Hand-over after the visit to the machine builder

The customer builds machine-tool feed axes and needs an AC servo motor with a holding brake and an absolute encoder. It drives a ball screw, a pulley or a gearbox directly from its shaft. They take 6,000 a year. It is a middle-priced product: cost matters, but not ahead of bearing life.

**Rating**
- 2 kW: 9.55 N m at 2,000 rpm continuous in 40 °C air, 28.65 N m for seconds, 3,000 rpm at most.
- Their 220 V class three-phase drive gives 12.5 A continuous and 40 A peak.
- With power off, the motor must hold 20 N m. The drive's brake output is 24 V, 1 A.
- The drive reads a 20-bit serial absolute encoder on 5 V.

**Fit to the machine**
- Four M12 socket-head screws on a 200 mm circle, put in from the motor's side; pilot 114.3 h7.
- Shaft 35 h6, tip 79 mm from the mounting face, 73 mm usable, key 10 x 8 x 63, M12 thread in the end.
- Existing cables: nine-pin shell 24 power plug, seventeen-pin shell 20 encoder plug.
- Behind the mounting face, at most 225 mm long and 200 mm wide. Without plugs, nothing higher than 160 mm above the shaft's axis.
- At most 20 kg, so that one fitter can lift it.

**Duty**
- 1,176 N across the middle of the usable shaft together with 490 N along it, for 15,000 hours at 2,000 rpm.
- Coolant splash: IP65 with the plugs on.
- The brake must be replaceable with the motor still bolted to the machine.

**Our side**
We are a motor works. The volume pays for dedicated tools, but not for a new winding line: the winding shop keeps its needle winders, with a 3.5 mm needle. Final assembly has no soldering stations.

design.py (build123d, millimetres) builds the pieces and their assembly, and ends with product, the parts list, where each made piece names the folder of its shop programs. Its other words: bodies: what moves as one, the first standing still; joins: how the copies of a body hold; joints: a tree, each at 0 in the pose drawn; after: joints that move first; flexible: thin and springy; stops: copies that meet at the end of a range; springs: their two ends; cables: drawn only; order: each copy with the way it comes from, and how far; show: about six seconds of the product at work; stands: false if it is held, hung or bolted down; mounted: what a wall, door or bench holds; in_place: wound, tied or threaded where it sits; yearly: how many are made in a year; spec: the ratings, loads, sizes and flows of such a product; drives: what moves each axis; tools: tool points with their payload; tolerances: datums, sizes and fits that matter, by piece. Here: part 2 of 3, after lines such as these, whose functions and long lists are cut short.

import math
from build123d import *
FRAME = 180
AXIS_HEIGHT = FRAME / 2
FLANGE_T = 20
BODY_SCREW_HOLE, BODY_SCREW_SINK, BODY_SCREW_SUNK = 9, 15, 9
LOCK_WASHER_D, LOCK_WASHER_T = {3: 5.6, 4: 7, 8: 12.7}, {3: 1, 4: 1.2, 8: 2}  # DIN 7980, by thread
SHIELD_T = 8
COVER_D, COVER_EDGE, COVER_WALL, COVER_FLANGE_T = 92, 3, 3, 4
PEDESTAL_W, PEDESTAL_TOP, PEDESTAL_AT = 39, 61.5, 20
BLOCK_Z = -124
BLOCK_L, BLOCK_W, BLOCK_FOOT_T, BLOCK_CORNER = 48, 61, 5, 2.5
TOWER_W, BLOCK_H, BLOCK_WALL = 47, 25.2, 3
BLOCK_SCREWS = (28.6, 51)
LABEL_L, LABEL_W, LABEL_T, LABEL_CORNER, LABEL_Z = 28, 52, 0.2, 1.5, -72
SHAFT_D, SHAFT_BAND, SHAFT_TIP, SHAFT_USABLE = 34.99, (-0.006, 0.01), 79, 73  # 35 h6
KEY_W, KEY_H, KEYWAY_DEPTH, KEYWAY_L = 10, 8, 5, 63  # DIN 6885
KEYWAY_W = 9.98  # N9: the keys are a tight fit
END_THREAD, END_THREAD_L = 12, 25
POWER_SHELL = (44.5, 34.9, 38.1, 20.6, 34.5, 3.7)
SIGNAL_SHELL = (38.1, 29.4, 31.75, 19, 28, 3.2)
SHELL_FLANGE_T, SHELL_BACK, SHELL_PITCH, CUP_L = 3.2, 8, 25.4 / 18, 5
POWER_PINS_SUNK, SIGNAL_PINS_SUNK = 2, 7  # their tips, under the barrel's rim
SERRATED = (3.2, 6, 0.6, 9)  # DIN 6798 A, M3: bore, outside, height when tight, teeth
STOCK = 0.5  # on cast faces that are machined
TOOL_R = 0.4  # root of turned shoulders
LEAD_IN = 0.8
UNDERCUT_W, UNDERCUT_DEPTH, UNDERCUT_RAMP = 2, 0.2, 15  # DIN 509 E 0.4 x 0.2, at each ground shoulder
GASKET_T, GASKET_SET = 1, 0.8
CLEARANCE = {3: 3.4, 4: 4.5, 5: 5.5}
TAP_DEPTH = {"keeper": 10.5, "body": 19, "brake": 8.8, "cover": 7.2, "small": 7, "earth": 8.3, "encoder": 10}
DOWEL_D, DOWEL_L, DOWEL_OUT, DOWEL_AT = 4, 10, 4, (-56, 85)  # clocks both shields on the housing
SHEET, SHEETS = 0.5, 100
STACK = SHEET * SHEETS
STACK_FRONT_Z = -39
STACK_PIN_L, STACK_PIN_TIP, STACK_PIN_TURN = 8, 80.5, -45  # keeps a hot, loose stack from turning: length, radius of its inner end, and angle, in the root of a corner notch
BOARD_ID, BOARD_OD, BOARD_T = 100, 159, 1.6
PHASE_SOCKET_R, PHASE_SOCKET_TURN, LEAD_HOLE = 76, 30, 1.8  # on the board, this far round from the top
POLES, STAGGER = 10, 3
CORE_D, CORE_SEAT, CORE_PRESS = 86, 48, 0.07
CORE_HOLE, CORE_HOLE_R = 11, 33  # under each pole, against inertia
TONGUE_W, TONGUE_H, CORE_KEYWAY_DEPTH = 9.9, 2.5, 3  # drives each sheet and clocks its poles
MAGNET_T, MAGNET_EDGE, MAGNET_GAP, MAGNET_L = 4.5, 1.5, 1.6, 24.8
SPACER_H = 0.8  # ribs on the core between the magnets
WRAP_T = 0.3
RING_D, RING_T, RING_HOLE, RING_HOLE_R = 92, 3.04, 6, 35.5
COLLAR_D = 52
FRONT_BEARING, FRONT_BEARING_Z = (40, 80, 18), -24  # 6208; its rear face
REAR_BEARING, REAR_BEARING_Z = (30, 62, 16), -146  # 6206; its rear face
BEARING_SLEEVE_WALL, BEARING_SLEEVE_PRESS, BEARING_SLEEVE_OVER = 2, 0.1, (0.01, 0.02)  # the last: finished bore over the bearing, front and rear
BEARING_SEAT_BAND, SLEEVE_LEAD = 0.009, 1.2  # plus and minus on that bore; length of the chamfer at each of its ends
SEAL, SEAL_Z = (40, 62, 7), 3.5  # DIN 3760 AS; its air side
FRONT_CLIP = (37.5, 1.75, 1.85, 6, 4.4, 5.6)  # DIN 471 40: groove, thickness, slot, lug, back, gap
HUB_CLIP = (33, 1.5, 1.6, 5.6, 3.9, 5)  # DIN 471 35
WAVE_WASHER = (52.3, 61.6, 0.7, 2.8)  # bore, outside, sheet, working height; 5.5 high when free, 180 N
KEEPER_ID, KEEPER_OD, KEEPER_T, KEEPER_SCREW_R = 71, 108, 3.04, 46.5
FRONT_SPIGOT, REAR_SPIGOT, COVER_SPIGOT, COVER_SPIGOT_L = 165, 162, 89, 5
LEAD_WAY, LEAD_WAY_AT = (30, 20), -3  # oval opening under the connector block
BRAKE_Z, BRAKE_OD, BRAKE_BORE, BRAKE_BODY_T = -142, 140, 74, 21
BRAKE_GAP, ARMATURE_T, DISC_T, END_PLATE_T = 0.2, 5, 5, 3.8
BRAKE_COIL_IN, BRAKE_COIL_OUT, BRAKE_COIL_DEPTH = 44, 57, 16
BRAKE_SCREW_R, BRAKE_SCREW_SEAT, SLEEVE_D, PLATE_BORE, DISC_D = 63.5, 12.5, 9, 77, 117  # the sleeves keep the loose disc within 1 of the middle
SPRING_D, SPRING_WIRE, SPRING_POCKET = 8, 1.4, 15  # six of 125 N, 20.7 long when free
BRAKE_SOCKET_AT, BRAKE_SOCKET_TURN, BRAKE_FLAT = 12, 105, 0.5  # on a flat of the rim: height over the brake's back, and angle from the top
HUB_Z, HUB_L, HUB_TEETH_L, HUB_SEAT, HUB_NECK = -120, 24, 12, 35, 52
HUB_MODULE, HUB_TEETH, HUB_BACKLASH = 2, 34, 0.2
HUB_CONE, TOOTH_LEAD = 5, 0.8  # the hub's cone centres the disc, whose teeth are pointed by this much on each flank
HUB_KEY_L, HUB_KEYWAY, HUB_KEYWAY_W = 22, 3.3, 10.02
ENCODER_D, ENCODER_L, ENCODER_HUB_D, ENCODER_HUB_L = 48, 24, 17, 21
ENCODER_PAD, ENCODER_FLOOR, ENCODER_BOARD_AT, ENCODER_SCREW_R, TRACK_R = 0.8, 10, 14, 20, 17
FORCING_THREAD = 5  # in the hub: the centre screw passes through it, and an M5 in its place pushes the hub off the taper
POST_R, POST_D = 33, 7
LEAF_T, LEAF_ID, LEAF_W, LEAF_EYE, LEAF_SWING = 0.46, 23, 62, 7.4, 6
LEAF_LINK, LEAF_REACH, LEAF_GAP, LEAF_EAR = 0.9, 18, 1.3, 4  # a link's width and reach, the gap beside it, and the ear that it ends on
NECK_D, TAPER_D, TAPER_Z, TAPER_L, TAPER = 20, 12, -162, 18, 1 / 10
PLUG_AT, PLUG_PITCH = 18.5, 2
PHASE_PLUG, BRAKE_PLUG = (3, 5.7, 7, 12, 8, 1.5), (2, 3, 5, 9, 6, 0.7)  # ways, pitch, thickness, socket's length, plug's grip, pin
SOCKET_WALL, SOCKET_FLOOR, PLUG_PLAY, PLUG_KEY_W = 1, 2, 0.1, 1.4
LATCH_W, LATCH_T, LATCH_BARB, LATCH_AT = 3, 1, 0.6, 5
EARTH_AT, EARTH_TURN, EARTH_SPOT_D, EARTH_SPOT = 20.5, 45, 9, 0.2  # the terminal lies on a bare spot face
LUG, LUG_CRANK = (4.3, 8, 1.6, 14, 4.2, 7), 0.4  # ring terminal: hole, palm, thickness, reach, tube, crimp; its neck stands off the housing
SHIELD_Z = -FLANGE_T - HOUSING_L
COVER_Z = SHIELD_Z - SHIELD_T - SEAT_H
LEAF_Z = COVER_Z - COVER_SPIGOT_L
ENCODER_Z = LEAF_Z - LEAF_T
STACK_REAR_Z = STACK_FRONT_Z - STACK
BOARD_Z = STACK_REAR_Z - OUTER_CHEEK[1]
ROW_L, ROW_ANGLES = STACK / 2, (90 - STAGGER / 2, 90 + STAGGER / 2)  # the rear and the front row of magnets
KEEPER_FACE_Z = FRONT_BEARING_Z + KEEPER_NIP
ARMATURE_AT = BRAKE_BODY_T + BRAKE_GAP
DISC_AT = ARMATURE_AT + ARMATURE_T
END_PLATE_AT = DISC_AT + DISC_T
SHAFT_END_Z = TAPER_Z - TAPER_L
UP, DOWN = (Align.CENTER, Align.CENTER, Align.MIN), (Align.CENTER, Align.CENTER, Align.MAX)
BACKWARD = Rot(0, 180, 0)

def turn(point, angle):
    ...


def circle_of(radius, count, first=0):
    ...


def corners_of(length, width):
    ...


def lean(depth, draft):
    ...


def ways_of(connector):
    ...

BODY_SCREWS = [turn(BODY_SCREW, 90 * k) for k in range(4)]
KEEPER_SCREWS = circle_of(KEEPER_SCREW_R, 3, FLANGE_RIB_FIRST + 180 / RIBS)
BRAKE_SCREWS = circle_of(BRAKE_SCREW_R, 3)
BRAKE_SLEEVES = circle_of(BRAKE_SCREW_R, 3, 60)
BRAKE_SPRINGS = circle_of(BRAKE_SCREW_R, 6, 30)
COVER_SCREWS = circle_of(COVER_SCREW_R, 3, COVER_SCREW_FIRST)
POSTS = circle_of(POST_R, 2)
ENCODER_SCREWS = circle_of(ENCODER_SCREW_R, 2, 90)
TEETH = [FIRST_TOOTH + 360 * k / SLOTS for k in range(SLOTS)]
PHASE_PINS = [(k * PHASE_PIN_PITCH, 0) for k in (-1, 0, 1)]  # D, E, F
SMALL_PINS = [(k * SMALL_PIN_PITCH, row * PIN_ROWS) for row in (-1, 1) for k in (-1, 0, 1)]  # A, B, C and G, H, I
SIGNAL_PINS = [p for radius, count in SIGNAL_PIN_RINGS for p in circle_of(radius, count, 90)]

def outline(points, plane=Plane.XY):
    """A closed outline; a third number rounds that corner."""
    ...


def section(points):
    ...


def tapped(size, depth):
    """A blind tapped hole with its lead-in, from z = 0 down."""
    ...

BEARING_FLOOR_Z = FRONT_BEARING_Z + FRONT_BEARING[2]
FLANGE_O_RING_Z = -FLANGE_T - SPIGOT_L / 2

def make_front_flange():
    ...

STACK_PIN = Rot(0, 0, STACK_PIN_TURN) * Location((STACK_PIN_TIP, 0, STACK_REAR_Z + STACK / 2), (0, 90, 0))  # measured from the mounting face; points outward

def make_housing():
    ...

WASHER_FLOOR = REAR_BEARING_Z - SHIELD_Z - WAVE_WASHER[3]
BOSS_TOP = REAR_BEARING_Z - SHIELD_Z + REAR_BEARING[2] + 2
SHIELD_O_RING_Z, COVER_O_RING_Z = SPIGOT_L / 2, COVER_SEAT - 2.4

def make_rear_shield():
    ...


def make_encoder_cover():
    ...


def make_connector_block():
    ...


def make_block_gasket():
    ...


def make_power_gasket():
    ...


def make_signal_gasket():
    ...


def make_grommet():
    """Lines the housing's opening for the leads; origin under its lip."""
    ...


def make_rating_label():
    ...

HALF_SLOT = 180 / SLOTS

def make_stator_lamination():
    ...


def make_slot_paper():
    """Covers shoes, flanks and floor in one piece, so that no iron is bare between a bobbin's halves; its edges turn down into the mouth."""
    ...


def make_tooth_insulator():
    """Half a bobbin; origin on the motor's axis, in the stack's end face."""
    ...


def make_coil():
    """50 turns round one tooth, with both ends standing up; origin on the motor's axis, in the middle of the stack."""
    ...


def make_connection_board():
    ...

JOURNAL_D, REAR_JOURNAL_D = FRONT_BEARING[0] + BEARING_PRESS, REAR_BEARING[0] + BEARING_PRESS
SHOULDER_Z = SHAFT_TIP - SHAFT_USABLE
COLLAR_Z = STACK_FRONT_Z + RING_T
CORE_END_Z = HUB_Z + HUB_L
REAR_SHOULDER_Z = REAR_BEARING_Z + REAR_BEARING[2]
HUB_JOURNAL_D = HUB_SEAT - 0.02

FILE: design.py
SHAFT_FRONT = [(SHAFT_D / 2 - 1, SHAFT_TIP), (SHAFT_D / 2, SHAFT_TIP - 1), (SHAFT_D / 2, SHOULDER_Z), (JOURNAL_D / 2 - 1, SHOULDER_Z), (JOURNAL_D / 2, SHOULDER_Z - 1.7),
               (JOURNAL_D / 2, FRONT_BEARING_Z), (COLLAR_D / 2 - 0.5, FRONT_BEARING_Z), (COLLAR_D / 2, FRONT_BEARING_Z - 0.5)]
SHAFT_REAR = [((TAPER_D - TAPER * TAPER_L) / 2 - 0.5, SHAFT_END_Z), ((TAPER_D - TAPER * (TAPER_L - 0.5)) / 2, SHAFT_END_Z + 0.5), (TAPER_D / 2, TAPER_Z), (NECK_D / 2 - 0.5, TAPER_Z), (NECK_D / 2, TAPER_Z + 0.5),
              (NECK_D / 2, REAR_BEARING_Z - 2, TOOL_R), (REAR_JOURNAL_D / 2 - 0.6, REAR_BEARING_Z - 2), (REAR_JOURNAL_D / 2, REAR_BEARING_Z - 0.5), (REAR_JOURNAL_D / 2, REAR_SHOULDER_Z),
              (HUB_JOURNAL_D / 2 - 0.5, REAR_SHOULDER_Z), (HUB_JOURNAL_D / 2, REAR_SHOULDER_Z + 0.5), (HUB_JOURNAL_D / 2, CORE_END_Z),
              (CORE_SEAT / 2 - 0.6, CORE_END_Z), (CORE_SEAT / 2, CORE_END_Z + 2), (CORE_SEAT / 2, COLLAR_Z), (COLLAR_D / 2 - 0.3, COLLAR_Z), (COLLAR_D / 2, COLLAR_Z + 0.3)]
CLIP_GROOVES = [(FRONT_CLIP[0], BEARING_FLOOR_Z, FRONT_CLIP[2]), (HUB_CLIP[0], HUB_Z - HUB_CLIP[2], HUB_CLIP[2])]  # diameter, rear flank, width
KEY_Z, HUB_KEY_Z = SHAFT_TIP - KEYWAY_L, HUB_Z + HUB_L / 2
KEYWAY_FLOOR, CORE_KEYWAY_FLOOR = HUB_SEAT / 2 - KEYWAY_DEPTH, CORE_SEAT / 2 - CORE_KEYWAY_DEPTH
CORE_KEYWAY = (CORE_END_Z, COLLAR_Z + 1)  # centres of its ends: open at the rear, and running out in the collar
CENTRE_MOUTH = {END_THREAD: 12.6, 4: 5.5}  # 60 degree centres in both tapped ends
# The ground seats, each from its free end to its shoulder
FRONT_SEATS = [SHAFT_FRONT[k:k + 2] for k in (1, 4)]
REAR_SEATS = [SHAFT_REAR[k:k + 2] for k in (1, 7, 10, 13)]


def undercut(seat):
    """The wheel's run-out at a seat's shoulder, from above the seat down its ramp and up the shoulder."""
    (_, end), (radius, shoulder) = seat
    way, floor, rise = math.copysign(1, end - shoulder), radius - UNDERCUT_DEPTH, 2 * UNDERCUT_DEPTH
    foot = UNDERCUT_W - UNDERCUT_DEPTH / lean(1, UNDERCUT_RAMP)
    return [(floor + rise, shoulder + way * (foot + rise / lean(1, UNDERCUT_RAMP))), (floor, shoulder + way * foot), (floor, shoulder), (radius + 1, shoulder)]


def make_shaft():
    keyway = Plane((0, KEYWAY_FLOOR, 0), x_dir=(0, 0, 1), z_dir=(0, 1, 0))
    with BuildPart() as shaft:
        revolve(section([(0, SHAFT_TIP), *SHAFT_FRONT, *SHAFT_REAR[::-1], (0, SHAFT_END_Z)]), Axis.Z)
        for ramp, foot, root, top in map(undercut, FRONT_SEATS + REAR_SEATS):
            revolve(section([ramp, foot, (*root, TOOL_R), top]), Axis.Z, mode=Mode.SUBTRACT)
        for size, flank, width in CLIP_GROOVES:
            revolve(section([(size / 2, flank), (COLLAR_D / 2, flank), (COLLAR_D / 2, flank + width), (size / 2, flank + width)]), Axis.Z, mode=Mode.SUBTRACT)
        for end, size, depth in ((Pos(0, 0, SHAFT_TIP), END_THREAD, END_THREAD_L), (Pos(0, 0, SHAFT_END_Z) * Rot(180, 0, 0), 4, TAP_DEPTH["encoder"])):
            with Locations(end):
                add(tapped(size, depth), mode=Mode.SUBTRACT)
                Cone(0, CENTRE_MOUTH[size] / 2, CENTRE_MOUTH[size] / 2 / lean(1, 30), align=DOWN, mode=Mode.SUBTRACT)
        with BuildSketch(keyway):
            with Locations((SHAFT_TIP, 0)):
                SlotOverall(2 * KEYWAY_L, KEYWAY_W)
            with Locations((HUB_KEY_Z, 0)):
                SlotOverall(HUB_KEY_L, KEYWAY_W)
        extrude(amount=KEY_H, mode=Mode.SUBTRACT)
        with BuildSketch(keyway.offset(CORE_KEYWAY_FLOOR - KEYWAY_FLOOR)):
            SlotArc(Edge.make_line(*[(z, 0) for z in CORE_KEYWAY]), KEYWAY_W)
        extrude(amount=KEY_H, mode=Mode.SUBTRACT)
    return shaft.part


def make_output_key():
    with BuildPart() as key:
        with BuildSketch():
            with Locations((KEYWAY_L, 0)):
                SlotOverall(2 * KEYWAY_L, KEY_W)
            Rectangle(KEYWAY_L, KEY_W, align=(Align.MIN, Align.CENTER), mode=Mode.INTERSECT)
        extrude(amount=KEY_H)
        chamfer(key.edges().filter_by(Plane.XY), 0.4)
    return key.part


def make_hub_key():
    with BuildPart() as key:
        with BuildSketch():
            SlotOverall(HUB_KEY_L, KEY_W)
        extrude(amount=KEY_H)
        chamfer(key.edges().filter_by(Plane.XY), 0.4)
    return key.part


# ================================================================ rotor
SPACER_W = MAGNET_GAP - 0.2
CORE_HOLES = circle_of(CORE_HOLE_R, POLES, ROW_ANGLES[1])


def make_rotor_lamination():
    """Its poles stand half the stagger off the tongue, so the rear half of the stack is the same sheet turned over."""
    with BuildPart() as sheet:
        with BuildSketch() as flat:
            Circle(CORE_D / 2)
            with PolarLocations(CORE_D / 2, POLES, ROW_ANGLES[1] + 180 / POLES):
                Rectangle(2 * SPACER_H, SPACER_W)
            Circle((CORE_SEAT - CORE_PRESS) / 2, mode=Mode.SUBTRACT)
            with Locations((0, CORE_SEAT / 2)):
                Rectangle(TONGUE_W, 2 * TONGUE_H)
            fillet([v for v in flat.vertices() if abs(v.Y - CORE_SEAT / 2 + TONGUE_H) < 1e-6], 0.4)
            with Locations(*CORE_HOLES):
                Circle(CORE_HOLE / 2, mode=Mode.SUBTRACT)
        extrude(amount=SHEET)
    return sheet.part


def magnet_section():
    def edge(radius):
        return turn((math.sqrt(radius**2 - MAGNET_GAP**2 / 4), -MAGNET_GAP / 2), 180 / POLES)

    seat = CORE_D / 2 + 0.03  # over the glue line
    (x0, y0), (x1, y1) = edge(seat), edge(CORE_D / 2 + MAGNET_EDGE)
    with BuildSketch() as crowned:
        with BuildLine():
            ThreePointArc((x0, -y0), (seat, 0), (x0, y0))
            Line((x0, y0), (x1, y1))
            ThreePointArc((x1, y1), (CORE_D / 2 + MAGNET_T, 0), (x1, -y1))
            Line((x1, -y1), (x0, -y0))
        make_face()
    return crowned.sketch


def make_magnet():
    with BuildPart() as magnet:
        extrude(magnet_section(), MAGNET_L, dir=(0, 0, 1))
    return magnet.part


def make_rotor_wrap():
    """Glass tape over both rows of magnets; its resin fills the valleys between them."""
    with BuildPart() as wrap:
        for row, angle in enumerate(ROW_ANGLES):
            with BuildSketch(Plane.XY.offset(row * ROW_L)):
                Circle(CORE_D / 2 + MAGNET_T + WRAP_T)
                Circle(CORE_D / 2 + MAGNET_EDGE - 0.3, mode=Mode.SUBTRACT)
                with PolarLocations(0, POLES, angle):
                    add(magnet_section(), mode=Mode.SUBTRACT)
            extrude(amount=ROW_L)
    return wrap.part


RING_BORE = [((CORE_SEAT - CORE_PRESS) / 2 + STOCK, RING_T), ((CORE_SEAT - CORE_PRESS) / 2, RING_T - STOCK), ((CORE_SEAT - CORE_PRESS) / 2, 0)]


def make_balance_ring():
    """Closes the core, and keys the balancing putty in its holes."""
    # The putty is not drawn
    with BuildPart() as ring:
        revolve(section([*RING_BORE, (RING_D / 2, 0), (RING_D / 2, RING_T)]), Axis.Z)
        with PolarLocations(RING_HOLE_R, POLES):
            Hole(RING_HOLE / 2)
    return ring.part


# ================================================================ bearings, keeper, seal and rings
def bearing_sizes(sizes):
    bore, outside, width = sizes
    return bore / 2, outside / 2, width, (bore + outside) / 4, 0.15 * (outside - bore)


def bearing_inner(sizes):
    bore, _, width, path, ball = bearing_sizes(sizes)
    with BuildPart() as ring:
        revolve(section([(bore + 0.8, 0), (path - 0.6 * ball, 0), (path - 0.6 * ball, width), (bore + 0.8, width), (bore, width - 0.8), (bore, 0.8)]), Axis.Z)
        with Locations((0, 0, width / 2)):
            Torus(path, ball + 0.02, mode=Mode.SUBTRACT)
    return ring.part


def bearing_outer(sizes):
    """The outer ring with both seals."""
    _, outside, width, path, ball = bearing_sizes(sizes)
    land, lip = path + 0.6 * ball, path - 0.6 * ball + 0.05
    half = [(outside, 0.8), (outside - 0.8, 0), (land + 1, 0), (land + 1, 0.4), (lip, 0.4), (lip, 1.4), (land, 1.4)]
    with BuildPart() as ring:
        revolve(section([*half, *[(r, width - z) for r, z in half[::-1]]]), Axis.Z)
        with Locations((0, 0, width / 2)):
            Torus(path, ball + 0.02, mode=Mode.SUBTRACT)
    return ring.part


def bearing_balls(sizes):
    """Nine balls in their cage."""
    _, _, width, path, ball = bearing_sizes(sizes)
    with BuildPart() as cage:
        revolve(section([(path - 1.5, width / 2 - 1), (path + 1.5, width / 2 - 1), (path + 1.5, width / 2 + 1), (path - 1.5, width / 2 + 1)]), Axis.Z)
        with Locations((0, 0, width / 2)):
            with PolarLocations(path, 9, 10):
                Sphere(ball)
    return cage.part


def sleeve_section(bearing, over, length):
    """From the floor, round the outside, and back down the bore to the chamfer that the boring head runs out in."""
    inner, outer = (bearing[1] + over) / 2, (bearing[1] + BEARING_SLEEVE_PRESS) / 2 + BEARING_SLEEVE_WALL
    return [(inner + STOCK, 0), (outer - STOCK, 0), (outer, 1.5), (outer, length), (inner + STOCK, length), (inner, length - SLEEVE_LEAD), (inner, SLEEVE_LEAD)]


FRONT_SLEEVE = sleeve_section(FRONT_BEARING, BEARING_SLEEVE_OVER[0], BEARING_FLOOR_Z - KEEPER_FACE_Z)
REAR_SLEEVE = sleeve_section(REAR_BEARING, BEARING_SLEEVE_OVER[1], BOSS_TOP - WASHER_FLOOR)


def make_front_bearing_sleeve():
    with BuildPart() as sleeve:
        revolve(section(FRONT_SLEEVE), Axis.Z)
    return sleeve.part


def make_rear_bearing_sleeve():
    with BuildPart() as sleeve:
        revolve(section(REAR_SLEEVE), Axis.Z)
    return sleeve.part


def make_bearing_keeper():
    with BuildPart() as keeper:
        with BuildSketch():
            Circle(KEEPER_OD / 2)
            Circle(KEEPER_ID / 2, mode=Mode.SUBTRACT)
            with Locations(*KEEPER_SCREWS):
                Circle(CLEARANCE[4] / 2, mode=Mode.SUBTRACT)
        extrude(amount=KEEPER_T)
    return keeper.part


def make_shaft_seal():
    r, h, w = SEAL[0] / 2, (SEAL[1] - SEAL[0]) / 2, SEAL[2]
    ring = [(0.93, 0), (1, 0.1), (1, 0.9), (0.93, 1), (0.76, 1), (0.72, 0.95), (0.72, 0.28)]
    lips = [(0.3, 0.28), (0.25, 0.42), (0.3, 0.56), (0.41, 0.62), (0.41, 0.7), (0.3, 0.76), (0.36, 0.8), (0.36, 0.88), (0.3, 0.95), (0.23, 0.95), (0, 0.72), (0.205, 0.28), (0.21, 0.18), (0, 0.1), (0, 0.04), (0.22, 0)]
    with BuildPart() as seal:
        revolve(section([*[(r + a * h, b * w) for a, b in ring], *[(r + a * w, b * w) for a, b in lips]]), Axis.Z)
    return seal.part


def circlip(sizes):
    groove, thick, _, lug, back, gap = sizes
    inner, wide, hole = groove / 2, 5, 2.5
    across = (gap + wide) / 2
    with BuildPart() as ring:
        with BuildSketch() as flat:
            with Locations((0, 0.2 * back)):
                Circle(inner + 0.8 * back)
            with Locations((-across, -0.6 * inner), (across, -0.6 * inner)):
                Rectangle(wide, inner + lug, align=(Align.CENTER, Align.MAX))
            Circle(inner + lug, mode=Mode.INTERSECT)
            Circle(inner, mode=Mode.SUBTRACT)
            Rectangle(gap, inner + 2 * lug, align=(Align.CENTER, Align.MAX), mode=Mode.SUBTRACT)
            fillet(flat.vertices(), 0.15 * back)
            down = math.sqrt((inner + lug - hole) ** 2 - across**2)
            with Locations((-across, -down), (across, -down)):
                Circle(hole / 2, mode=Mode.SUBTRACT)
        extrude(amount=thick)
    return ring.part


def make_wave_washer():
    bore, outside, sheet, high = WAVE_WASHER
    wave = (high - sheet) / 2
    rims = [Edge.make_spline([(*turn((d / 2, 0), a), wave + wave * math.cos(math.radians(3 * a))) for a in range(0, 360, 10)], periodic=True) for d in (bore, outside)]
    with BuildPart() as washer:
        extrude(Face.make_surface_from_curves(*rims), amount=sheet, dir=(0, 0, 1))
    return washer.part


def o_ring(bore, cord):
    with BuildPart() as ring:
        Torus((bore + cord) / 2, cord / 2)
    return ring.part


# ================================================================ brake; origin on its back
def toothed(root, tip, backlash):
    """Involute teeth of the brake's hub, one on the x axis."""
    pitch, pressure = HUB_MODULE * HUB_TEETH / 2, math.radians(20)
    base = pitch * math.cos(pressure)

    def flank(radius, side):
        roll = math.acos(min(base / radius, 1))
        half = (math.pi * HUB_MODULE / 2 - backlash) / (2 * pitch) + math.tan(pressure) - pressure - math.tan(roll) + roll
        return turn((radius, 0), side * math.degrees(half))

    start = max(root, base + 0.2)
    with BuildSketch() as wheel:
        with BuildLine():
            for k in range(HUB_TEETH):
                a, step = 360 * k / HUB_TEETH, 360 / HUB_TEETH
                for side in (-1, 1):
                    ThreePointArc(*[turn(flank(r, side), a) for r in (start, (start + tip) / 2, tip)])
                ThreePointArc(turn(flank(tip, -1), a), turn((tip, 0), a), turn(flank(tip, 1), a))
                ThreePointArc(turn(flank(start, 1), a), turn((root, 0), a + step / 2), turn(flank(start, -1), a + step))
        make_face()
    return wheel.sketch


HUB_TIP = HUB_MODULE * (HUB_TEETH / 2 + 1)
HUB_OUTSIDE = [(HUB_NECK / 2 - 0.5, HUB_L), (HUB_NECK / 2, HUB_L - 0.5), (HUB_NECK / 2, HUB_TEETH_L, TOOL_R), (HUB_TIP - 0.5, HUB_TEETH_L), (HUB_TIP, HUB_TEETH_L - 0.5), (HUB_TIP, HUB_CONE), (HUB_TIP - HUB_CONE, 0)]
HUB_BORE = [(HUB_SEAT / 2 + LEAD_IN, HUB_L), (HUB_SEAT / 2, HUB_L - LEAD_IN), (HUB_SEAT / 2, 0.3), (HUB_SEAT / 2 + 0.3, 0)]


def make_brake_hub():
    with BuildPart() as hub:
        revolve(section([*HUB_OUTSIDE, *HUB_BORE[::-1]]), Axis.Z)
        extrude(toothed(HUB_TIP - 2.25 * HUB_MODULE, HUB_TIP + 0.2, HUB_BACKLASH), HUB_L, dir=(0, 0, 1), mode=Mode.INTERSECT)
        with BuildSketch():
            Rectangle(HUB_SEAT / 2 + HUB_KEYWAY, HUB_KEYWAY_W, align=(Align.MIN, Align.CENTER))
        extrude(amount=HUB_L, mode=Mode.SUBTRACT)
    return hub.part


LEAD_OUT = Rot(0, 0, BRAKE_SOCKET_TURN) * Location((0, BRAKE_OD / 2 - BRAKE_FLAT, BRAKE_SOCKET_AT), (-90, 0, 0))  # from the coil to its socket
LEAD_OUT_D, LEAD_OUT_L = 4, BRAKE_OD / 2 - BRAKE_COIL_OUT + 2


def make_brake_body():
    with BuildPart() as body:
        revolve(section([(BRAKE_BORE / 2 + LEAD_IN, 0), (BRAKE_OD / 2 - 0.5, 0), (BRAKE_OD / 2, 0.5), (BRAKE_OD / 2, BRAKE_BODY_T), (BRAKE_COIL_OUT, BRAKE_BODY_T),
                         (BRAKE_COIL_OUT, BRAKE_BODY_T - BRAKE_COIL_DEPTH), (BRAKE_COIL_IN, BRAKE_BODY_T - BRAKE_COIL_DEPTH), (BRAKE_COIL_IN, BRAKE_BODY_T),
                         (BRAKE_BORE / 2, BRAKE_BODY_T), (BRAKE_BORE / 2, LEAD_IN)]), Axis.Z)
        with Locations((0, 0, BRAKE_BODY_T)):
            with Locations(*BRAKE_SCREWS):
                CounterBoreHole(CLEARANCE[5] / 2, 4.75, BRAKE_BODY_T - BRAKE_SCREW_SEAT)
            with Locations(*BRAKE_SPRINGS):
                Hole(SPRING_D / 2 + 0.25, SPRING_POCKET)
            with Locations(*BRAKE_SLEEVES):
                Hole(2.5, 12)
        with Locations(LEAD_OUT):
            Cylinder(LEAD_OUT_D / 2, LEAD_OUT_L, align=DOWN, mode=Mode.SUBTRACT)
            Box(BRAKE_BODY_T, BRAKE_BODY_T - 7, 1, align=UP, mode=Mode.SUBTRACT)
    return body.part


def make_brake_coil():
    with BuildPart() as coil:
        with BuildSketch(Plane.XY.offset(BRAKE_BODY_T - BRAKE_COIL_DEPTH)):
            Circle(BRAKE_COIL_OUT)
            Circle(BRAKE_COIL_IN, mode=Mode.SUBTRACT)
        extrude(amount=BRAKE_COIL_DEPTH - 0.5)
        with Locations(LEAD_OUT):
            Cylinder(LEAD_OUT_D / 2 - 0.05, LEAD_OUT_L, align=DOWN)
    return coil.part


def brake_plate(thickness):
    """A steel ring with three notches through which a key reaches the mounting screws."""
    with BuildPart() as plate:
        with BuildSketch():
            Circle(BRAKE_OD / 2)
            Circle(PLATE_BORE / 2, mode=Mode.SUBTRACT)
            with PolarLocations(BRAKE_SCREW_R + 5, 3):
                SlotCenterToCenter(10, 10, mode=Mode.SUBTRACT)
        extrude(amount=thickness)
    return plate.part


def make_brake_armature():
    with BuildPart() as armature:
        add(brake_plate(ARMATURE_T))
        with Locations(*BRAKE_SLEEVES):
            Hole(SLEEVE_D / 2 + 0.05)
    return armature.part


def make_brake_end_plate():
    with BuildPart() as plate:
        add(brake_plate(END_PLATE_T))
        chamfer([e for e in plate.faces().sort_by(Axis.Z)[-1].edges().filter_by(GeomType.CIRCLE) if e.radius > BRAKE_SCREW_R], 1)
        with Locations(*[(x, y, END_PLATE_T) for x, y in BRAKE_SLEEVES]):
            CounterSinkHole(2.6, 5, None, 90)
    return plate.part


def make_brake_sleeve():
    with BuildPart() as sleeve:
        Cylinder(SLEEVE_D / 2, END_PLATE_AT - BRAKE_BODY_T, align=UP)
        Hole(2.6)
    return sleeve.part


def make_brake_plate_screw():
    with BuildPart() as screw:
        revolve(section([(0, 0), (5, 0), (2.5, -2.5), (2.5, -25), (0, -25)]), Axis.Z)
        with BuildSketch():
            RegularPolygon(1.5, 6, major_radius=False)
        extrude(amount=-2, mode=Mode.SUBTRACT)
    return screw.part


def make_brake_spring():
    with BuildPart() as spring:
        Cylinder(SPRING_D / 2, SPRING_POCKET + BRAKE_GAP, align=UP)
        Hole(SPRING_D / 2 - SPRING_WIRE)
    return spring.part


def make_brake_disc():
    """A toothed carrier with a lining on each side; its teeth are pointed where the hub comes in."""
    lining, collar, root, tip = PLATE_BORE / 2 + 2, PLATE_BORE / 2 - 1.1, HUB_TIP - 1.8 * HUB_MODULE, HUB_TIP + 0.25 * HUB_MODULE
    with BuildPart() as disc:
        revolve(section([(0, 1), (lining, 1), (lining, 0), (DISC_D / 2, 0), (DISC_D / 2, DISC_T), (lining, DISC_T), (lining, DISC_T - 1), (collar, DISC_T - 1), (collar, DISC_T), (0, DISC_T)]), Axis.Z)
        extrude(toothed(root, tip, 0), DISC_T - 1, dir=(0, 0, 1), mode=Mode.SUBTRACT)
        loft([Pos(0, 0, DISC_T - 1) * toothed(root, tip, 0), Pos(0, 0, DISC_T) * toothed(root, tip, -2 * TOOTH_LEAD)], ruled=True, mode=Mode.SUBTRACT)
    return disc.part


# ================================================================ encoder; origin on the pads that the leaf spring is screwed to
TAPER_BORE_L = ENCODER_Z - SHAFT_END_Z + 1


def taper_radius(depth):
    return (TAPER_D - TAPER * (TAPER_Z - ENCODER_Z + depth)) / 2


def make_encoder_body():
    bore = ENCODER_HUB_D / 2 + 0.03
    with BuildPart() as body:
        revolve(section([(bore, -ENCODER_PAD), (ENCODER_D / 2, -ENCODER_PAD), (ENCODER_D / 2, -ENCODER_BOARD_AT), (ENCODER_D / 2 - 2.5, -ENCODER_BOARD_AT), (ENCODER_D / 2 - 2.5, -ENCODER_FLOOR), (bore, -ENCODER_FLOOR)]), Axis.Z)
        with Locations(*ENCODER_SCREWS):
            Cylinder(3.5, ENCODER_PAD, align=DOWN)
            Hole(1.5, TAP_DEPTH["small"])
        with Locations((TRACK_R, 0, -ENCODER_FLOOR)):
            Hole(2.5, 6)
    return body.part


def make_encoder_emitter():
    with BuildPart() as led:
        Cylinder(2.5, 5.5, align=DOWN)
        fillet(led.edges().sort_by(Axis.Z)[0], 2)
    return led.part


def make_encoder_hub():
    r, seat, end = ENCODER_HUB_D / 2, -ENCODER_FLOOR - 0.05, TAPER_BORE_L
    with BuildPart() as hub:
        revolve(section([(taper_radius(-1.2) + 0.3, 1.2), (r + 2, 1.2), (r + 2, 0.05 - ENCODER_PAD), (r, 0.05 - ENCODER_PAD), (r, seat), (r + 3, seat), (r + 3, seat - 1), (r, seat - 1), (r, -ENCODER_HUB_L),
                         (FORCING_THREAD / 2, -ENCODER_HUB_L), (FORCING_THREAD / 2, -end), (taper_radius(end), -end), (taper_radius(-0.9), 0.9)]), Axis.Z)
    return hub.part


def make_code_disc():
    with BuildPart() as disc:
        with BuildSketch(Plane.XY.offset(-ENCODER_FLOOR - 1.05)):
            Circle(ENCODER_D / 2 - 3.5)
            Circle(ENCODER_HUB_D / 2, mode=Mode.SUBTRACT)
        extrude(amount=-1)
    return disc.part


def make_encoder_board():
    """With the detector under it, and the interpolator, memory, line driver and socket on top."""
    top = -ENCODER_BOARD_AT - BOARD_T
    with BuildPart() as board:
        with BuildSketch(Plane.XY.offset(-ENCODER_BOARD_AT)):
            Circle(ENCODER_D / 2 - 1.2)
            Circle(ENCODER_HUB_D / 2 + 1, mode=Mode.SUBTRACT)
        extrude(amount=-BOARD_T)
        with Locations((TRACK_R, 0, -ENCODER_BOARD_AT)):
            Box(5, 7, 1.4, align=UP)
        for angle, size in ((0, (7, 7, 1.4)), (180, (4, 5, 1.5)), (230, (4, 5, 1.5)), (290, (3, 5, 1.2))):
            with Locations(Rot(0, 0, angle) * Pos(16, 0, top)):
                Box(*size, align=DOWN)
        with Locations((0, 17.5, top)):
            Box(14, 7, 5.8, align=DOWN)
        with Locations((0, 19, -PLUG_AT)):
            Box(12, 6, 4, mode=Mode.SUBTRACT)
            with Locations((0, 0, -2)):
                Box(3, 6, 2, mode=Mode.SUBTRACT)
    return board.part


def make_encoder_cap():
    r = ENCODER_D / 2
    with BuildPart() as cap:
        revolve(section([(r, -ENCODER_BOARD_AT), (r, -ENCODER_L, 1.5), (4.5, -ENCODER_L), (4.5, 1 - ENCODER_L), (r - 1, 1 - ENCODER_L), (r - 1, -ENCODER_BOARD_AT)]), Axis.Z)
        with Locations((0, r, -PLUG_AT - 0.3)):
            Box(14.5, 8, 6, mode=Mode.SUBTRACT)
    return cap.part


def make_encoder_plug():
    """Five ways at 2 mm pitch, with a key rib; origin at its nose."""
    with BuildPart() as plug:
        Box(12.04, 10, 4.04, align=(Align.CENTER, Align.MIN, Align.CENTER))
        with Locations((0, 0, -2.3)):
            Box(2.8, 10, 0.6, align=(Align.CENTER, Align.MIN, Align.CENTER))
    return plug.part


def make_leaf_spring():
    """Keeps the encoder's body from turning; its slots let the zero be set.

    Two pairs of narrow links, square to each other, let the body follow the shaft's run-out, its play and its growth with heat. Torque only
    stretches them, and the plate between them is whole: 2,100 N m/rad, so that the body rings above 1,500 Hz.
    The links of a pair point opposite ways, so run-out doesn't turn the body.
    """
    slot = Edge.make_three_point_arc(*[turn((POST_R, 0), a) for a in (-LEAF_SWING, 0, LEAF_SWING)])
    flank, ear = POST_R - LEAF_EYE / 2 - LEAF_GAP, POST_R + LEAF_LINK / 2
    half = [(flank, -LEAF_REACH, 3), (flank, LEAF_REACH), (ear, LEAF_REACH), (ear, LEAF_REACH + LEAF_EAR, 3), (LEAF_W / 4, LEAF_W / 2, 3), (-LEAF_W / 4, LEAF_W / 2, 3)]
    with BuildPart() as leaf:
        with BuildSketch() as flat:
            add(outline([*half, *[(-x, -y, *corner) for x, y, *corner in half]]))
            Circle(LEAF_ID / 2, mode=Mode.SUBTRACT)
            with PolarLocations(0, 2):
                with Locations(ENCODER_SCREWS[0]):
                    Circle(LEAF_EYE / 2 + LEAF_GAP, mode=Mode.SUBTRACT)
                    Rectangle(LEAF_REACH, LEAF_LINK + 2 * LEAF_GAP, align=(Align.MIN, Align.CENTER), mode=Mode.SUBTRACT)
                    Circle(LEAF_EYE / 2)
                    Rectangle(LEAF_REACH, LEAF_LINK, align=(Align.MIN, Align.CENTER))
                with Locations(POSTS[0]):
                    Rectangle(LEAF_LINK, LEAF_REACH, align=(Align.CENTER, Align.MIN))
                SlotArc(slot, LEAF_EYE)
            corners = [a @ 1 for wire in flat.wires() for a, b in zip(wire.order_edges(), [*wire.order_edges()[1:], wire.order_edges()[0]]) if (a % 1).dot(b % 0) < 0.99]
            fillet([v for v in flat.vertices() if any((Vector(v) - c).length < 1e-6 for c in corners)], 0.5)
            with Locations(*ENCODER_SCREWS):
                Circle(CLEARANCE[3] / 2, mode=Mode.SUBTRACT)
            with PolarLocations(0, 2):
                SlotArc(slot, CLEARANCE[3], mode=Mode.SUBTRACT)
        extrude(amount=LEAF_T)
    return leaf.part


# ================================================================ receptacles; origin under the flange
def receptacle_shell(shell):
    side, spacing, thread, height, back, hole = shell
    r, top, bore = thread / 2, SHELL_FLANGE_T + height, thread / 2 - 2.3
    crests = [top - 1.2 - k * SHELL_PITCH for k in range(int((height - 3) / SHELL_PITCH))]
    ridges = [p for z in crests[::-1] for p in ((r - 0.8, z - SHELL_PITCH / 2), (r, z - 0.1), (r, z + 0.1))]
    with BuildPart() as part:
        with BuildSketch():
            RectangleRounded(side, side, 3.5)
            with Locations(*corners_of(spacing, spacing)):
                Circle(hole / 2, mode=Mode.SUBTRACT)
        extrude(amount=SHELL_FLANGE_T)
        revolve(section([(0, -SHELL_BACK), (back / 2, -SHELL_BACK), (back / 2, 0), (r - 0.8, 0), *ridges, (r - 1.1, top), (0, top)]), Axis.Z)
        revolve(section([(0, -SHELL_BACK), (back / 2 - 1.5, -SHELL_BACK), (back / 2 - 1.5, SHELL_FLANGE_T), (bore, SHELL_FLANGE_T), (bore, top - 0.5), (bore + 0.5, top), (0, top)]), Axis.Z, mode=Mode.SUBTRACT)
        with Locations((0, -bore, SHELL_FLANGE_T + 2)):
            Box(2.4, 2.6, height - 4, align=UP)  # keys the plug
    return part.part


def receptacle_insert(shell, pins):
    with BuildPart() as insert:
        with BuildSketch(Plane.XY.offset(-SHELL_BACK)):
            Circle(shell[4] / 2 - 1.5)
            for spots, size in pins:
                with Locations(*spots):
                    Circle(size / 2, mode=Mode.SUBTRACT)
        extrude(amount=SHELL_BACK + SHELL_FLANGE_T)
    return insert.part


def contact(shell, size, sunk):
    """A pin with a solder cup at its back, and a collar that holds it in the insert."""
    tip, cup, collar = SHELL_FLANGE_T + shell[3] - sunk, size / 2 + 0.5, SHELL_FLANGE_T + 0.6
    with BuildPart() as pin:
        revolve(section([(0, tip), (size / 2, tip, 0.4 * size), (size / 2, collar), (cup, SHELL_FLANGE_T), (size / 2, SHELL_FLANGE_T), (size / 2, -SHELL_BACK), (cup, -SHELL_BACK),
                         (cup, -SHELL_BACK - CUP_L), (cup - 0.4, -SHELL_BACK - CUP_L), (cup - 0.4, -SHELL_BACK - 1), (0, -SHELL_BACK - 1)]), Axis.Z)
    return pin.part


# ================================================================ inner sockets and plugs; origin under the socket, which opens toward +z
def socket(connector, tails):
    """A shrouded row of pins, with a slot that keys the plug and a barb for its latch."""
    ways, pitch, thick, length, _, pin = connector
    end, catch = -ways * pitch / 2 - SOCKET_WALL, length - LATCH_AT
    with BuildPart() as part:
        Box(-2 * end, thick, length, align=UP)
        with Locations((0, 0, SOCKET_FLOOR)):
            Box(ways * pitch, thick - 2 * SOCKET_WALL, length, align=UP, mode=Mode.SUBTRACT)
        chamfer(part.faces().sort_by(Axis.Z)[-1].inner_wires()[0].edges(), 0.4)
        with Locations((pitch / 2, thick / 2, SOCKET_FLOOR)):
            Box(PLUG_KEY_W + 2 * PLUG_PLAY, 2 * SOCKET_WALL, length, align=UP, mode=Mode.SUBTRACT)
        with Locations(*[(x, 0, -tails) for x in ways_of(connector)]):
            Cylinder(pin / 2, tails + length - 2, align=UP)
        extrude(section([(end, catch), (end - LATCH_BARB, catch), (end, catch + 2)]), LATCH_W / 2, both=True)
    return part.part


def latching_plug(connector):
    ways, pitch, thick, length, grip, pin = connector
    end, catch, back, nose = -ways * pitch / 2 - SOCKET_WALL, length - LATCH_AT - PLUG_PLAY / 2, length + grip, length - SOCKET_FLOOR - PLUG_PLAY
    arm = end - LATCH_BARB - PLUG_PLAY
    latch = [(end, back), (arm - LATCH_T, back), (arm - LATCH_T, catch - 2), (arm, catch - 2), (end - PLUG_PLAY, catch - 0.6), (end - PLUG_PLAY, catch), (arm, catch), (arm, back - 1.5), (end, back - 1.5)]
    with BuildPart() as part:
        with Locations((0, 0, length)):
            Box(ways * pitch - 2 * PLUG_PLAY, thick - 2 * (SOCKET_WALL + PLUG_PLAY), nose, align=DOWN)
            chamfer(part.faces().sort_by(Axis.Z)[0].edges(), 0.3)
            Box(-2 * end, thick, grip, align=UP)
        with Locations((pitch / 2, thick / 2 - SOCKET_WALL, length)):
            Box(PLUG_KEY_W, SOCKET_WALL, nose - 1, align=DOWN)
        with Locations(*[(x, 0) for x in ways_of(connector)]):
            Cylinder(pin / 2, length, align=UP, mode=Mode.SUBTRACT)
        extrude(section(latch), LATCH_W / 2, both=True)
    return part.part

def make_earth_terminal():
    hole, palm, thick, reach, tube, crimp = LUG
    with BuildPart() as lug:
        Cylinder(palm / 2, thick, align=UP)
        with BuildSketch(Plane.XY.offset(LUG_CRANK)):
            Rectangle(reach - crimp + 1, tube - 1, align=(Align.MIN, Align.CENTER))
        extrude(amount=thick - LUG_CRANK)
        Hole(hole / 2)
        with BuildSketch(Plane.YZ.offset(reach)):
            with Locations((0, LUG_CRANK + tube / 2)):
                Circle(tube / 2)
        extrude(amount=-crimp)
        with BuildSketch(Plane.YZ.offset(reach)):
            with Locations((0, LUG_CRANK + tube / 2)):
                Circle(1.3)
        extrude(amount=1 - crimp, mode=Mode.SUBTRACT)
    return lug.part


# ================================================================ screws, washers and pins
def shank(size, length):
    return [(size / 2, 0), (size / 2, 0.1 * size - length), (0.4 * size, -length), (0, -length)]


def cap_screw(size, length):
    """ISO 4762."""
    head, key = {4: (7, 3), 5: (8.5, 4), 8: (13, 6)}[size]
    with BuildPart() as screw:
        revolve(section([(0, size), (head / 2 - 0.08 * size, size), (head / 2, 0.9 * size), (head / 2, 0), *shank(size, length)]), Axis.Z)
        with BuildSketch(Plane.XY.offset(size)):
            RegularPolygon(key / 2, 6, major_radius=False)
        extrude(amount=-0.55 * size, mode=Mode.SUBTRACT)
    return screw.part


def button_screw(size, length):
    """ISO 7380."""
    with BuildPart() as screw:
        revolve(section([(0, 0.55 * size), (0.95 * size, 0.55 * size, 0.45 * size), (0.95 * size, 0), *shank(size, length)]), Axis.Z)
        with BuildSketch(Plane.XY.offset(0.55 * size)):
            RegularPolygon(0.3 * size, 6, major_radius=False)
        extrude(amount=-0.35 * size, mode=Mode.SUBTRACT)
    return screw.part


def pan_screw(size, length):
    """ISO 7045."""
    head, high = {3: (5.6, 2.4), 4: (8, 3.1)}[size]
    with BuildPart() as screw:
        revolve(section([(0, high), (head / 2, high, 0.55 * high), (head / 2, 0), *shank(size, length)]), Axis.Z)
        with BuildSketch(Plane.XY.offset(high)):
            Rectangle(size, 0.22 * size)
            Rectangle(0.22 * size, size)
        extrude(amount=-0.6 * high, mode=Mode.SUBTRACT)
    return screw.part


def lock_washer(size):
    outside, wire = LOCK_WASHER_D[size], LOCK_WASHER_T[size]
    with BuildPart() as washer:
        Cylinder(outside / 2, wire, align=UP)
        Hole(outside / 2 - wire)
        with Locations(Location((outside / 2, 0, wire / 2), (30, 0, 0))):
            Box(outside / 2, 0.18 * wire, 4 * wire, mode=Mode.SUBTRACT)
    return washer.part


def make_serrated_washer():
    """Its teeth cut through the receptacle's paint, and so earth the shell through the screw."""
    bore, outside, high, teeth = SERRATED
    with BuildPart() as washer:
        with BuildSketch():
            Circle(outside / 2)
            Circle(bore / 2, mode=Mode.SUBTRACT)
            with PolarLocations(outside / 2, teeth):
                Rectangle((outside - bore) / 2, high / 2, mode=Mode.SUBTRACT)
        extrude(amount=high)
    return washer.part


def straight_pin(size, length):
    """ISO 2338."""
    with BuildPart() as pin:
        Cylinder(size / 2, length, align=UP)
        chamfer(pin.edges().filter_by(GeomType.CIRCLE), 0.1 * size)
    return pin.part


# ================================================================ places
MOTOR = Plane((0, 0, AXIS_HEIGHT), x_dir=(0, 1, 0), z_dir=(1, 0, 0)).location


def at(z, spot=(0, 0)):
    return MOTOR * Pos(*spot, z)


def upright(height, z):
    """A frame that stands on the motor's top, its x along the shaft."""
    return MOTOR * Plane((0, height, z), x_dir=(0, 0, 1), z_dir=(0, 1, 0)).location


POWER_HEIGHT = FRAME / 2 + 2 * GASKET_SET + BLOCK_H
SIGNAL_HEIGHT, SIGNAL_Z = PEDESTAL_TOP + GASKET_SET, COVER_Z - PEDESTAL_AT
ON_HOUSING, ON_BLOCK, ON_COVER = upright(FRAME / 2, BLOCK_Z), upright(POWER_HEIGHT, BLOCK_Z), upright(SIGNAL_HEIGHT, SIGNAL_Z)
UNDER = Pos(0, 0, -(GASKET_T + GASKET_SET) / 2)  # a gasket, squeezed from both sides
PLUG_NOSE = 16
ON_EARTH_SPOT = ON_HOUSING * Pos(0, EARTH_AT, -EARTH_SPOT)
ON_BOARD = at(BOARD_Z - BOARD_T) * BACKWARD * Rot(0, 0, PHASE_SOCKET_TURN) * Pos(0, PHASE_SOCKET_R)
BRAKE_SOCKET_R = BRAKE_OD / 2 - BRAKE_FLAT + BRAKE_PLUG[2] / 2
ON_BRAKE = at(BRAKE_Z) * Rot(0, 0, BRAKE_SOCKET_TURN) * Plane((-BRAKE_PLUG[3] / 2, BRAKE_SOCKET_R, BRAKE_SOCKET_AT), x_dir=(0, 0, -1), z_dir=(1, 0, 0)).location

if __name__ == "__main__":
    stator_sheet, paper, insulator, coil = make_stator_lamination(), make_slot_paper(), make_tooth_insulator(), make_coil()
    rotor_sheet, magnet, ring = make_rotor_lamination(), make_magnet(), make_balance_ring()
    body_screw, small_screw, leaf_screw, cover_screw, keeper_screw, brake_screw = cap_screw(8, 25), pan_screw(3, 10), pan_screw(3, 6), pan_screw(4, 10), button_screw(4, 12), cap_screw(5, 20)
    body_washer, foot_washer, foot_screw, dowel = lock_washer(8), lock_washer(3), pan_screw(3, 12), straight_pin(DOWEL_D, DOWEL_L)
    sleeve, plate_screw, spring, serrated = make_brake_sleeve(), make_brake_plate_screw(), make_brake_spring(), make_serrated_washer()
    phase_pin, small_pin, signal_pin = contact(POWER_SHELL, 3.6, POWER_PINS_SUNK), contact(POWER_SHELL, 2.4, POWER_PINS_SUNK), contact(SIGNAL_SHELL, 1.6, SIGNAL_PINS_SUNK)
    assembly = Compound(children=[
        at(0) * make_front_flange(),  # Front flange-1
        at(-FLANGE_T) * make_housing(),  # Housing-1
        at(SHIELD_Z) * make_rear_shield(),  # Rear shield-1
        at(COVER_Z) * make_encoder_cover(),  # Encoder cover-1
        ON_HOUSING * Pos(0, 0, GASKET_SET) * make_connector_block(),  # Connector block-1
        upright(FRAME / 2, LABEL_Z) * make_rating_label(),  # Rating label-1
        *[at(STACK_REAR_Z + k * SHEET) * stator_sheet for k in range(SHEETS)],  # Stator lamination
        *[at(STACK_REAR_Z) * Rot(0, 0, a + HALF_SLOT) * paper for a in TEETH],  # Slot paper
        *[end * Rot(0, 0, a) * insulator for end in (at(STACK_REAR_Z) * BACKWARD, at(STACK_FRONT_Z) * Rot(0, 0, 0)) for a in TEETH],  # Tooth insulator
        *[at(STACK_REAR_Z + STACK / 2) * BACKWARD * Rot(0, 0, a) * coil for a in TEETH],  # Coil
        at(BOARD_Z) * BACKWARD * make_connection_board(),  # Connection board-1
        ON_BOARD * socket(PHASE_PLUG, 2 * BOARD_T),  # Phase socket-1
        ON_BOARD * latching_plug(PHASE_PLUG),  # Phase plug-1
        at(0) * make_shaft(),  # Shaft-1
        upright(KEYWAY_FLOOR, KEY_Z) * make_output_key(),  # Output key-1
        *[place * ring for place in (at(STACK_FRONT_Z), at(STACK_REAR_Z - RING_T))],  # Balance ring
        *[at(STACK_FRONT_Z - k * SHEET) * (Pos(0, 0, -SHEET) if k < SHEETS / 2 else BACKWARD) * rotor_sheet for k in range(SHEETS)],  # Rotor lamination
        *[at(STACK_REAR_Z + (row + 0.5) * ROW_L - MAGNET_L / 2) * Rot(0, 0, ROW_ANGLES[row] + 360 * k / POLES) * magnet for row in (1, 0) for k in range(POLES)],  # Magnet
        at(STACK_REAR_Z) * make_rotor_wrap(),  # Rotor wrap-1
        at(BEARING_FLOOR_Z) * BACKWARD * make_front_bearing_sleeve(),  # Front bearing sleeve-1
        at(SHIELD_Z + WASHER_FLOOR) * make_rear_bearing_sleeve(),  # Rear bearing sleeve-1
        at(FRONT_BEARING_Z) * bearing_outer(FRONT_BEARING),  # Front bearing outer ring-1
        at(FRONT_BEARING_Z) * bearing_balls(FRONT_BEARING),  # Front bearing balls-1
        at(FRONT_BEARING_Z) * bearing_inner(FRONT_BEARING),  # Front bearing inner ring-1
        at(REAR_BEARING_Z) * bearing_outer(REAR_BEARING),  # Rear bearing outer ring-1
        at(REAR_BEARING_Z) * bearing_balls(REAR_BEARING),  # Rear bearing balls-1
        at(REAR_BEARING_Z) * bearing_inner(REAR_BEARING),  # Rear bearing inner ring-1
        at(FRONT_BEARING_Z - KEEPER_T) * make_bearing_keeper(),  # Bearing keeper-1
        *[at(FRONT_BEARING_Z - KEEPER_T, p) * BACKWARD * keeper_screw for p in KEEPER_SCREWS],  # Keeper screw
        at(BEARING_FLOOR_Z) * circlip(FRONT_CLIP),  # Bearing circlip-1
        at(SEAL_Z) * BACKWARD * make_shaft_seal(),  # Shaft seal-1
        at(SHIELD_Z + WASHER_FLOOR) * make_wave_washer(),  # Wave washer-1
        at(FLANGE_O_RING_Z) * o_ring(FRONT_SPIGOT - 4, 2),  # Flange O-ring-1
        at(SHIELD_Z + SHIELD_O_RING_Z) * o_ring(REAR_SPIGOT - 4, 2),  # Shield O-ring-1
        at(SHIELD_Z + COVER_O_RING_Z) * o_ring(COVER_SPIGOT - 3, 1.5),  # Cover O-ring-1
        *[at(z, DOWEL_AT) * dowel for z in (DOWEL_OUT - FLANGE_T - DOWEL_L, SHIELD_Z - DOWEL_OUT)],  # Dowel
        MOTOR * STACK_PIN * straight_pin(DOWEL_D, STACK_PIN_L),  # Stack pin-1
        *[at(-BODY_SCREW_SUNK, p) * body_screw for p in BODY_SCREWS],  # Body screw
        *[at(SHIELD_Z - SHIELD_T - LOCK_WASHER_T[8], p) * BACKWARD * body_screw for p in BODY_SCREWS],  # Body screw
        *[at(SHIELD_Z - SHIELD_T, p) * BACKWARD * body_washer for p in BODY_SCREWS],  # Lock washer
        at(HUB_Z) * Rot(0, 0, 90) * make_brake_hub(),  # Brake hub-1
        upright(KEYWAY_FLOOR, HUB_KEY_Z) * make_hub_key(),  # Hub key-1
        at(HUB_Z - HUB_CLIP[1]) * circlip(HUB_CLIP),  # Hub circlip-1
        at(BRAKE_Z) * make_brake_body(),  # Brake body-1
        at(BRAKE_Z) * make_brake_coil(),  # Brake coil-1
        ON_BRAKE * socket(BRAKE_PLUG, 0),  # Brake socket-1
        ON_BRAKE * latching_plug(BRAKE_PLUG),  # Brake plug-1
        at(BRAKE_Z + ARMATURE_AT) * make_brake_armature(),  # Brake armature-1
        at(BRAKE_Z + DISC_AT) * Rot(0, 0, 90) * make_brake_disc(),  # Brake disc-1
        at(BRAKE_Z + END_PLATE_AT) * make_brake_end_plate(),  # Brake end plate-1
        *[at(BRAKE_Z + BRAKE_BODY_T, p) * sleeve for p in BRAKE_SLEEVES],  # Brake sleeve
        *[at(BRAKE_Z + END_PLATE_AT + END_PLATE_T, p) * plate_screw for p in BRAKE_SLEEVES],  # Brake plate screw
        *[at(BRAKE_Z + BRAKE_BODY_T - SPRING_POCKET, p) * spring for p in BRAKE_SPRINGS],  # Brake spring
        *[at(BRAKE_Z + BRAKE_SCREW_SEAT, p) * brake_screw for p in BRAKE_SCREWS],  # Brake screw
        at(ENCODER_Z) * make_encoder_body(),  # Encoder body-1
        at(ENCODER_Z - ENCODER_FLOOR + 6, (TRACK_R, 0)) * make_encoder_emitter(),  # Encoder emitter-1
        at(ENCODER_Z) * make_encoder_hub(),  # Encoder hub-1
        at(ENCODER_Z) * make_code_disc(),  # Code disc-1
        at(ENCODER_Z) * make_encoder_board(),  # Encoder board-1
        at(ENCODER_Z) * make_encoder_cap(),  # Encoder cap-1
        at(ENCODER_Z - PLUG_AT, (0, PLUG_NOSE)) * make_encoder_plug(),  # Encoder plug-1
        at(ENCODER_Z - ENCODER_HUB_L) * BACKWARD * cap_screw(4, 16),  # Encoder centre screw-1
        at(ENCODER_Z) * make_leaf_spring(),  # Leaf spring-1
        *[at(LEAF_Z, p) * leaf_screw for p in ENCODER_SCREWS],  # Leaf screw
        *[at(ENCODER_Z, p) * BACKWARD * leaf_screw for p in POSTS],  # Leaf screw
        *[at(COVER_Z - COVER_FLANGE_T, p) * BACKWARD * cover_screw for p in COVER_SCREWS],  # Cover screw
        ON_HOUSING * Pos(0, LEAD_WAY_AT) * make_grommet(),  # Grommet-1
        ON_EARTH_SPOT * Rot(0, 0, EARTH_TURN - 90) * make_earth_terminal(),  # Earth terminal-1
        ON_EARTH_SPOT * Pos(0, 0, LUG[2]) * lock_washer(4),  # Earth washer-1
        ON_EARTH_SPOT * Pos(0, 0, LUG[2] + LOCK_WASHER_T[4]) * pan_screw(4, 10),  # Earth screw-1
        ON_HOUSING * Pos(0, 0, GASKET_SET) * UNDER * make_block_gasket(),  # Block gasket-1
        *[ON_HOUSING * Pos(*p, GASKET_SET + BLOCK_FOOT_T) * foot_washer for p in corners_of(*BLOCK_SCREWS)],  # Block washer
        *[ON_HOUSING * Pos(*p, GASKET_SET + BLOCK_FOOT_T + LOCK_WASHER_T[3]) * foot_screw for p in corners_of(*BLOCK_SCREWS)],  # Block screw
        ON_BLOCK * UNDER * make_power_gasket(),  # Power gasket-1
        ON_BLOCK * receptacle_shell(POWER_SHELL),  # Power receptacle-1
        ON_BLOCK * receptacle_insert(POWER_SHELL, ((PHASE_PINS, 3.6), (SMALL_PINS, 2.4))),  # Power insert-1
        *[ON_BLOCK * Pos(*p) * phase_pin for p in PHASE_PINS],  # Phase pin
        *[ON_BLOCK * Pos(*p) * small_pin for p in SMALL_PINS],  # Power pin
        *[ON_BLOCK * Pos(*p, SHELL_FLANGE_T) * serrated for p in corners_of(POWER_SHELL[1], POWER_SHELL[1])],  # Receptacle washer
        *[ON_BLOCK * Pos(*p, SHELL_FLANGE_T + SERRATED[2]) * small_screw for p in corners_of(POWER_SHELL[1], POWER_SHELL[1])],  # Receptacle screw
        ON_COVER * UNDER * make_signal_gasket(),  # Signal gasket-1
        ON_COVER * receptacle_shell(SIGNAL_SHELL),  # Signal receptacle-1
        ON_COVER * receptacle_insert(SIGNAL_SHELL, ((SIGNAL_PINS, 1.6),)),  # Signal insert-1
        *[ON_COVER * Pos(*p) * signal_pin for p in SIGNAL_PINS],  # Signal pin
        *[ON_COVER * Pos(*p, SHELL_FLANGE_T) * serrated for p in corners_of(SIGNAL_SHELL[1], SIGNAL_SHELL[1])],  # Receptacle washer
        *[ON_COVER * Pos(*p, SHELL_FLANGE_T + SERRATED[2]) * small_screw for p in corners_of(SIGNAL_SHELL[1], SIGNAL_SHELL[1])],  # Receptacle screw
    ])


# ================================================================ leads
def lead(size, finish, way):
    """way: (point, direction) pairs in the motor's frame."""
    def world(x, y, z):
        return [round(z, 2), round(x, 2), round(y, 2)]

    return {"d": size, "finish": finish, "through": [["frame", world(*(Vector(p) + (0, AXIS_HEIGHT, 0))), world(*d)] for p, d in way]}


RISE, REARWARD, ACROSS = Vector(0, 1, 0), Vector(0, 0, -1), Vector(1, 0, 0)
POWER_CUPS, SIGNAL_CUPS = POWER_HEIGHT - SHELL_BACK - CUP_L, SIGNAL_HEIGHT - SHELL_BACK - CUP_L
BRAKE_LANE, EARTH_LOOP = 79.5, 15.5  # radii that the leads lie on
PHASE_LEAD_D, PHASE_BEND, BRAKE_BEND, EARTH_BEND = 2.6, 8.5, 6, 9.5


def bend(start, heading, toward, radius):
    """A quarter turn of a lead."""
    return [(start + radius * (s * heading + (1 - c) * toward), c * heading + s * toward) for c, s in circle_of(1, 8)[:3]]


def offset_bend(start, end, heading):
    """Two like arcs that carry a lead sideways and leave its heading as it was; without its start."""
    run = (end - start).dot(heading)
    aside = end - start - run * heading
    radius, sweep = (end - start).length ** 2 / (4 * aside.length), 2 * math.atan2(aside.length, run)
    arc = [(radius * (math.sin(a) * heading + (1 - math.cos(a)) * aside.normalized()), math.cos(a) * heading + math.sin(a) * aside.normalized()) for a in (sweep / 2, sweep)]
    return [*[(start + p, d) for p, d in arc], (end - arc[0][0], arc[0][1]), (end, heading)]


def round_brake(way):
    """Lays a way into the ring between brake and housing. It is drawn unrolled: x along the ring from the top, y the radius."""
    angles = [-math.degrees(p.X / PHASE_SOCKET_R) for p, _ in way]
    return [(Vector(*turn((0, p.Y), a), p.Z), Vector(*turn((d.X, d.Y), a), d.Z)) for (p, d), a in zip(way, angles)]


def phase_lead(lane, pin, finish):
    """From the plug, which ends behind the brake's armature, a short way along the housing's wall and up through the grommet."""
    start = Vector(math.radians(PHASE_SOCKET_TURN) * PHASE_SOCKET_R + ways_of(PHASE_PLUG)[lane], PHASE_SOCKET_R, BOARD_Z - BOARD_T - sum(PHASE_PLUG[3:5]))
    out = bend(start + lane * PHASE_LEAD_D * REARWARD, REARWARD, -ACROSS, PHASE_BEND)
    rise = bend(Vector(LEAD_WAY_AT + PHASE_BEND - 1, PHASE_SOCKET_R, out[-1][0].Z), -ACROSS, RISE, PHASE_BEND)
    way = round_brake([(start, REARWARD), *out[lane == 0:], *rise])
    return lead(PHASE_LEAD_D, finish, [*way, *offset_bend(way[-1][0], Vector(pin[1], POWER_CUPS, BLOCK_Z + pin[0]), RISE)])


def brake_lead(way_at, pin):
    """From the plug out to the housing's wall. Drawn tight on the brake, it lets the rear shield stand 40 off for plugging."""
    reach, z = BRAKE_PLUG[3] / 2 + BRAKE_PLUG[4], BRAKE_Z + BRAKE_SOCKET_AT + way_at
    start = Vector((math.atan2(reach, BRAKE_SOCKET_R) - math.radians(BRAKE_SOCKET_TURN)) * PHASE_SOCKET_R, math.hypot(reach, BRAKE_SOCKET_R), z)
    rise = bend(Vector(pin[1] + 1 - BRAKE_BEND, PHASE_SOCKET_R, z), ACROSS, RISE, BRAKE_BEND)
    ring = [(Vector(start.X + (rise[0][0].X - start.X) * k / 6, BRAKE_LANE, z), ACROSS) for k in range(1, 6)]
    way = round_brake([(start, Vector(BRAKE_SOCKET_R, reach).normalized()), *ring, *rise])
    return lead(1.8, "blue plastic", [*way, *offset_bend(way[-1][0], Vector(pin[1], POWER_CUPS, BLOCK_Z + pin[0]), RISE)])


def earth_lead(pin):
    """From its terminal three quarters round the other leads, inside the block, which so can lie aside while the terminal is screwed down."""
    heading, approach = Vector(-math.cos(math.radians(EARTH_TURN)), 0, math.sin(math.radians(EARTH_TURN))), Vector(0.8, 0, 0.6)
    start, height = Vector(EARTH_AT, FRAME / 2 - EARTH_SPOT + LUG_CRANK + LUG[4] / 2, BLOCK_Z) + LUG[3] * heading, POWER_CUPS - EARTH_BEND
    ring = [((EARTH_LOOP * c, height, BLOCK_Z + EARTH_LOOP * s), (-s, 0, c)) for c, s in circle_of(1, 8, 5)[2:6]]
    rise = bend(Vector(pin[1], height, BLOCK_Z + pin[0]) - EARTH_BEND * approach, approach, RISE, EARTH_BEND)
    return lead(2.8, "#8fb020 plastic", [(start, heading), *ring, *rise])
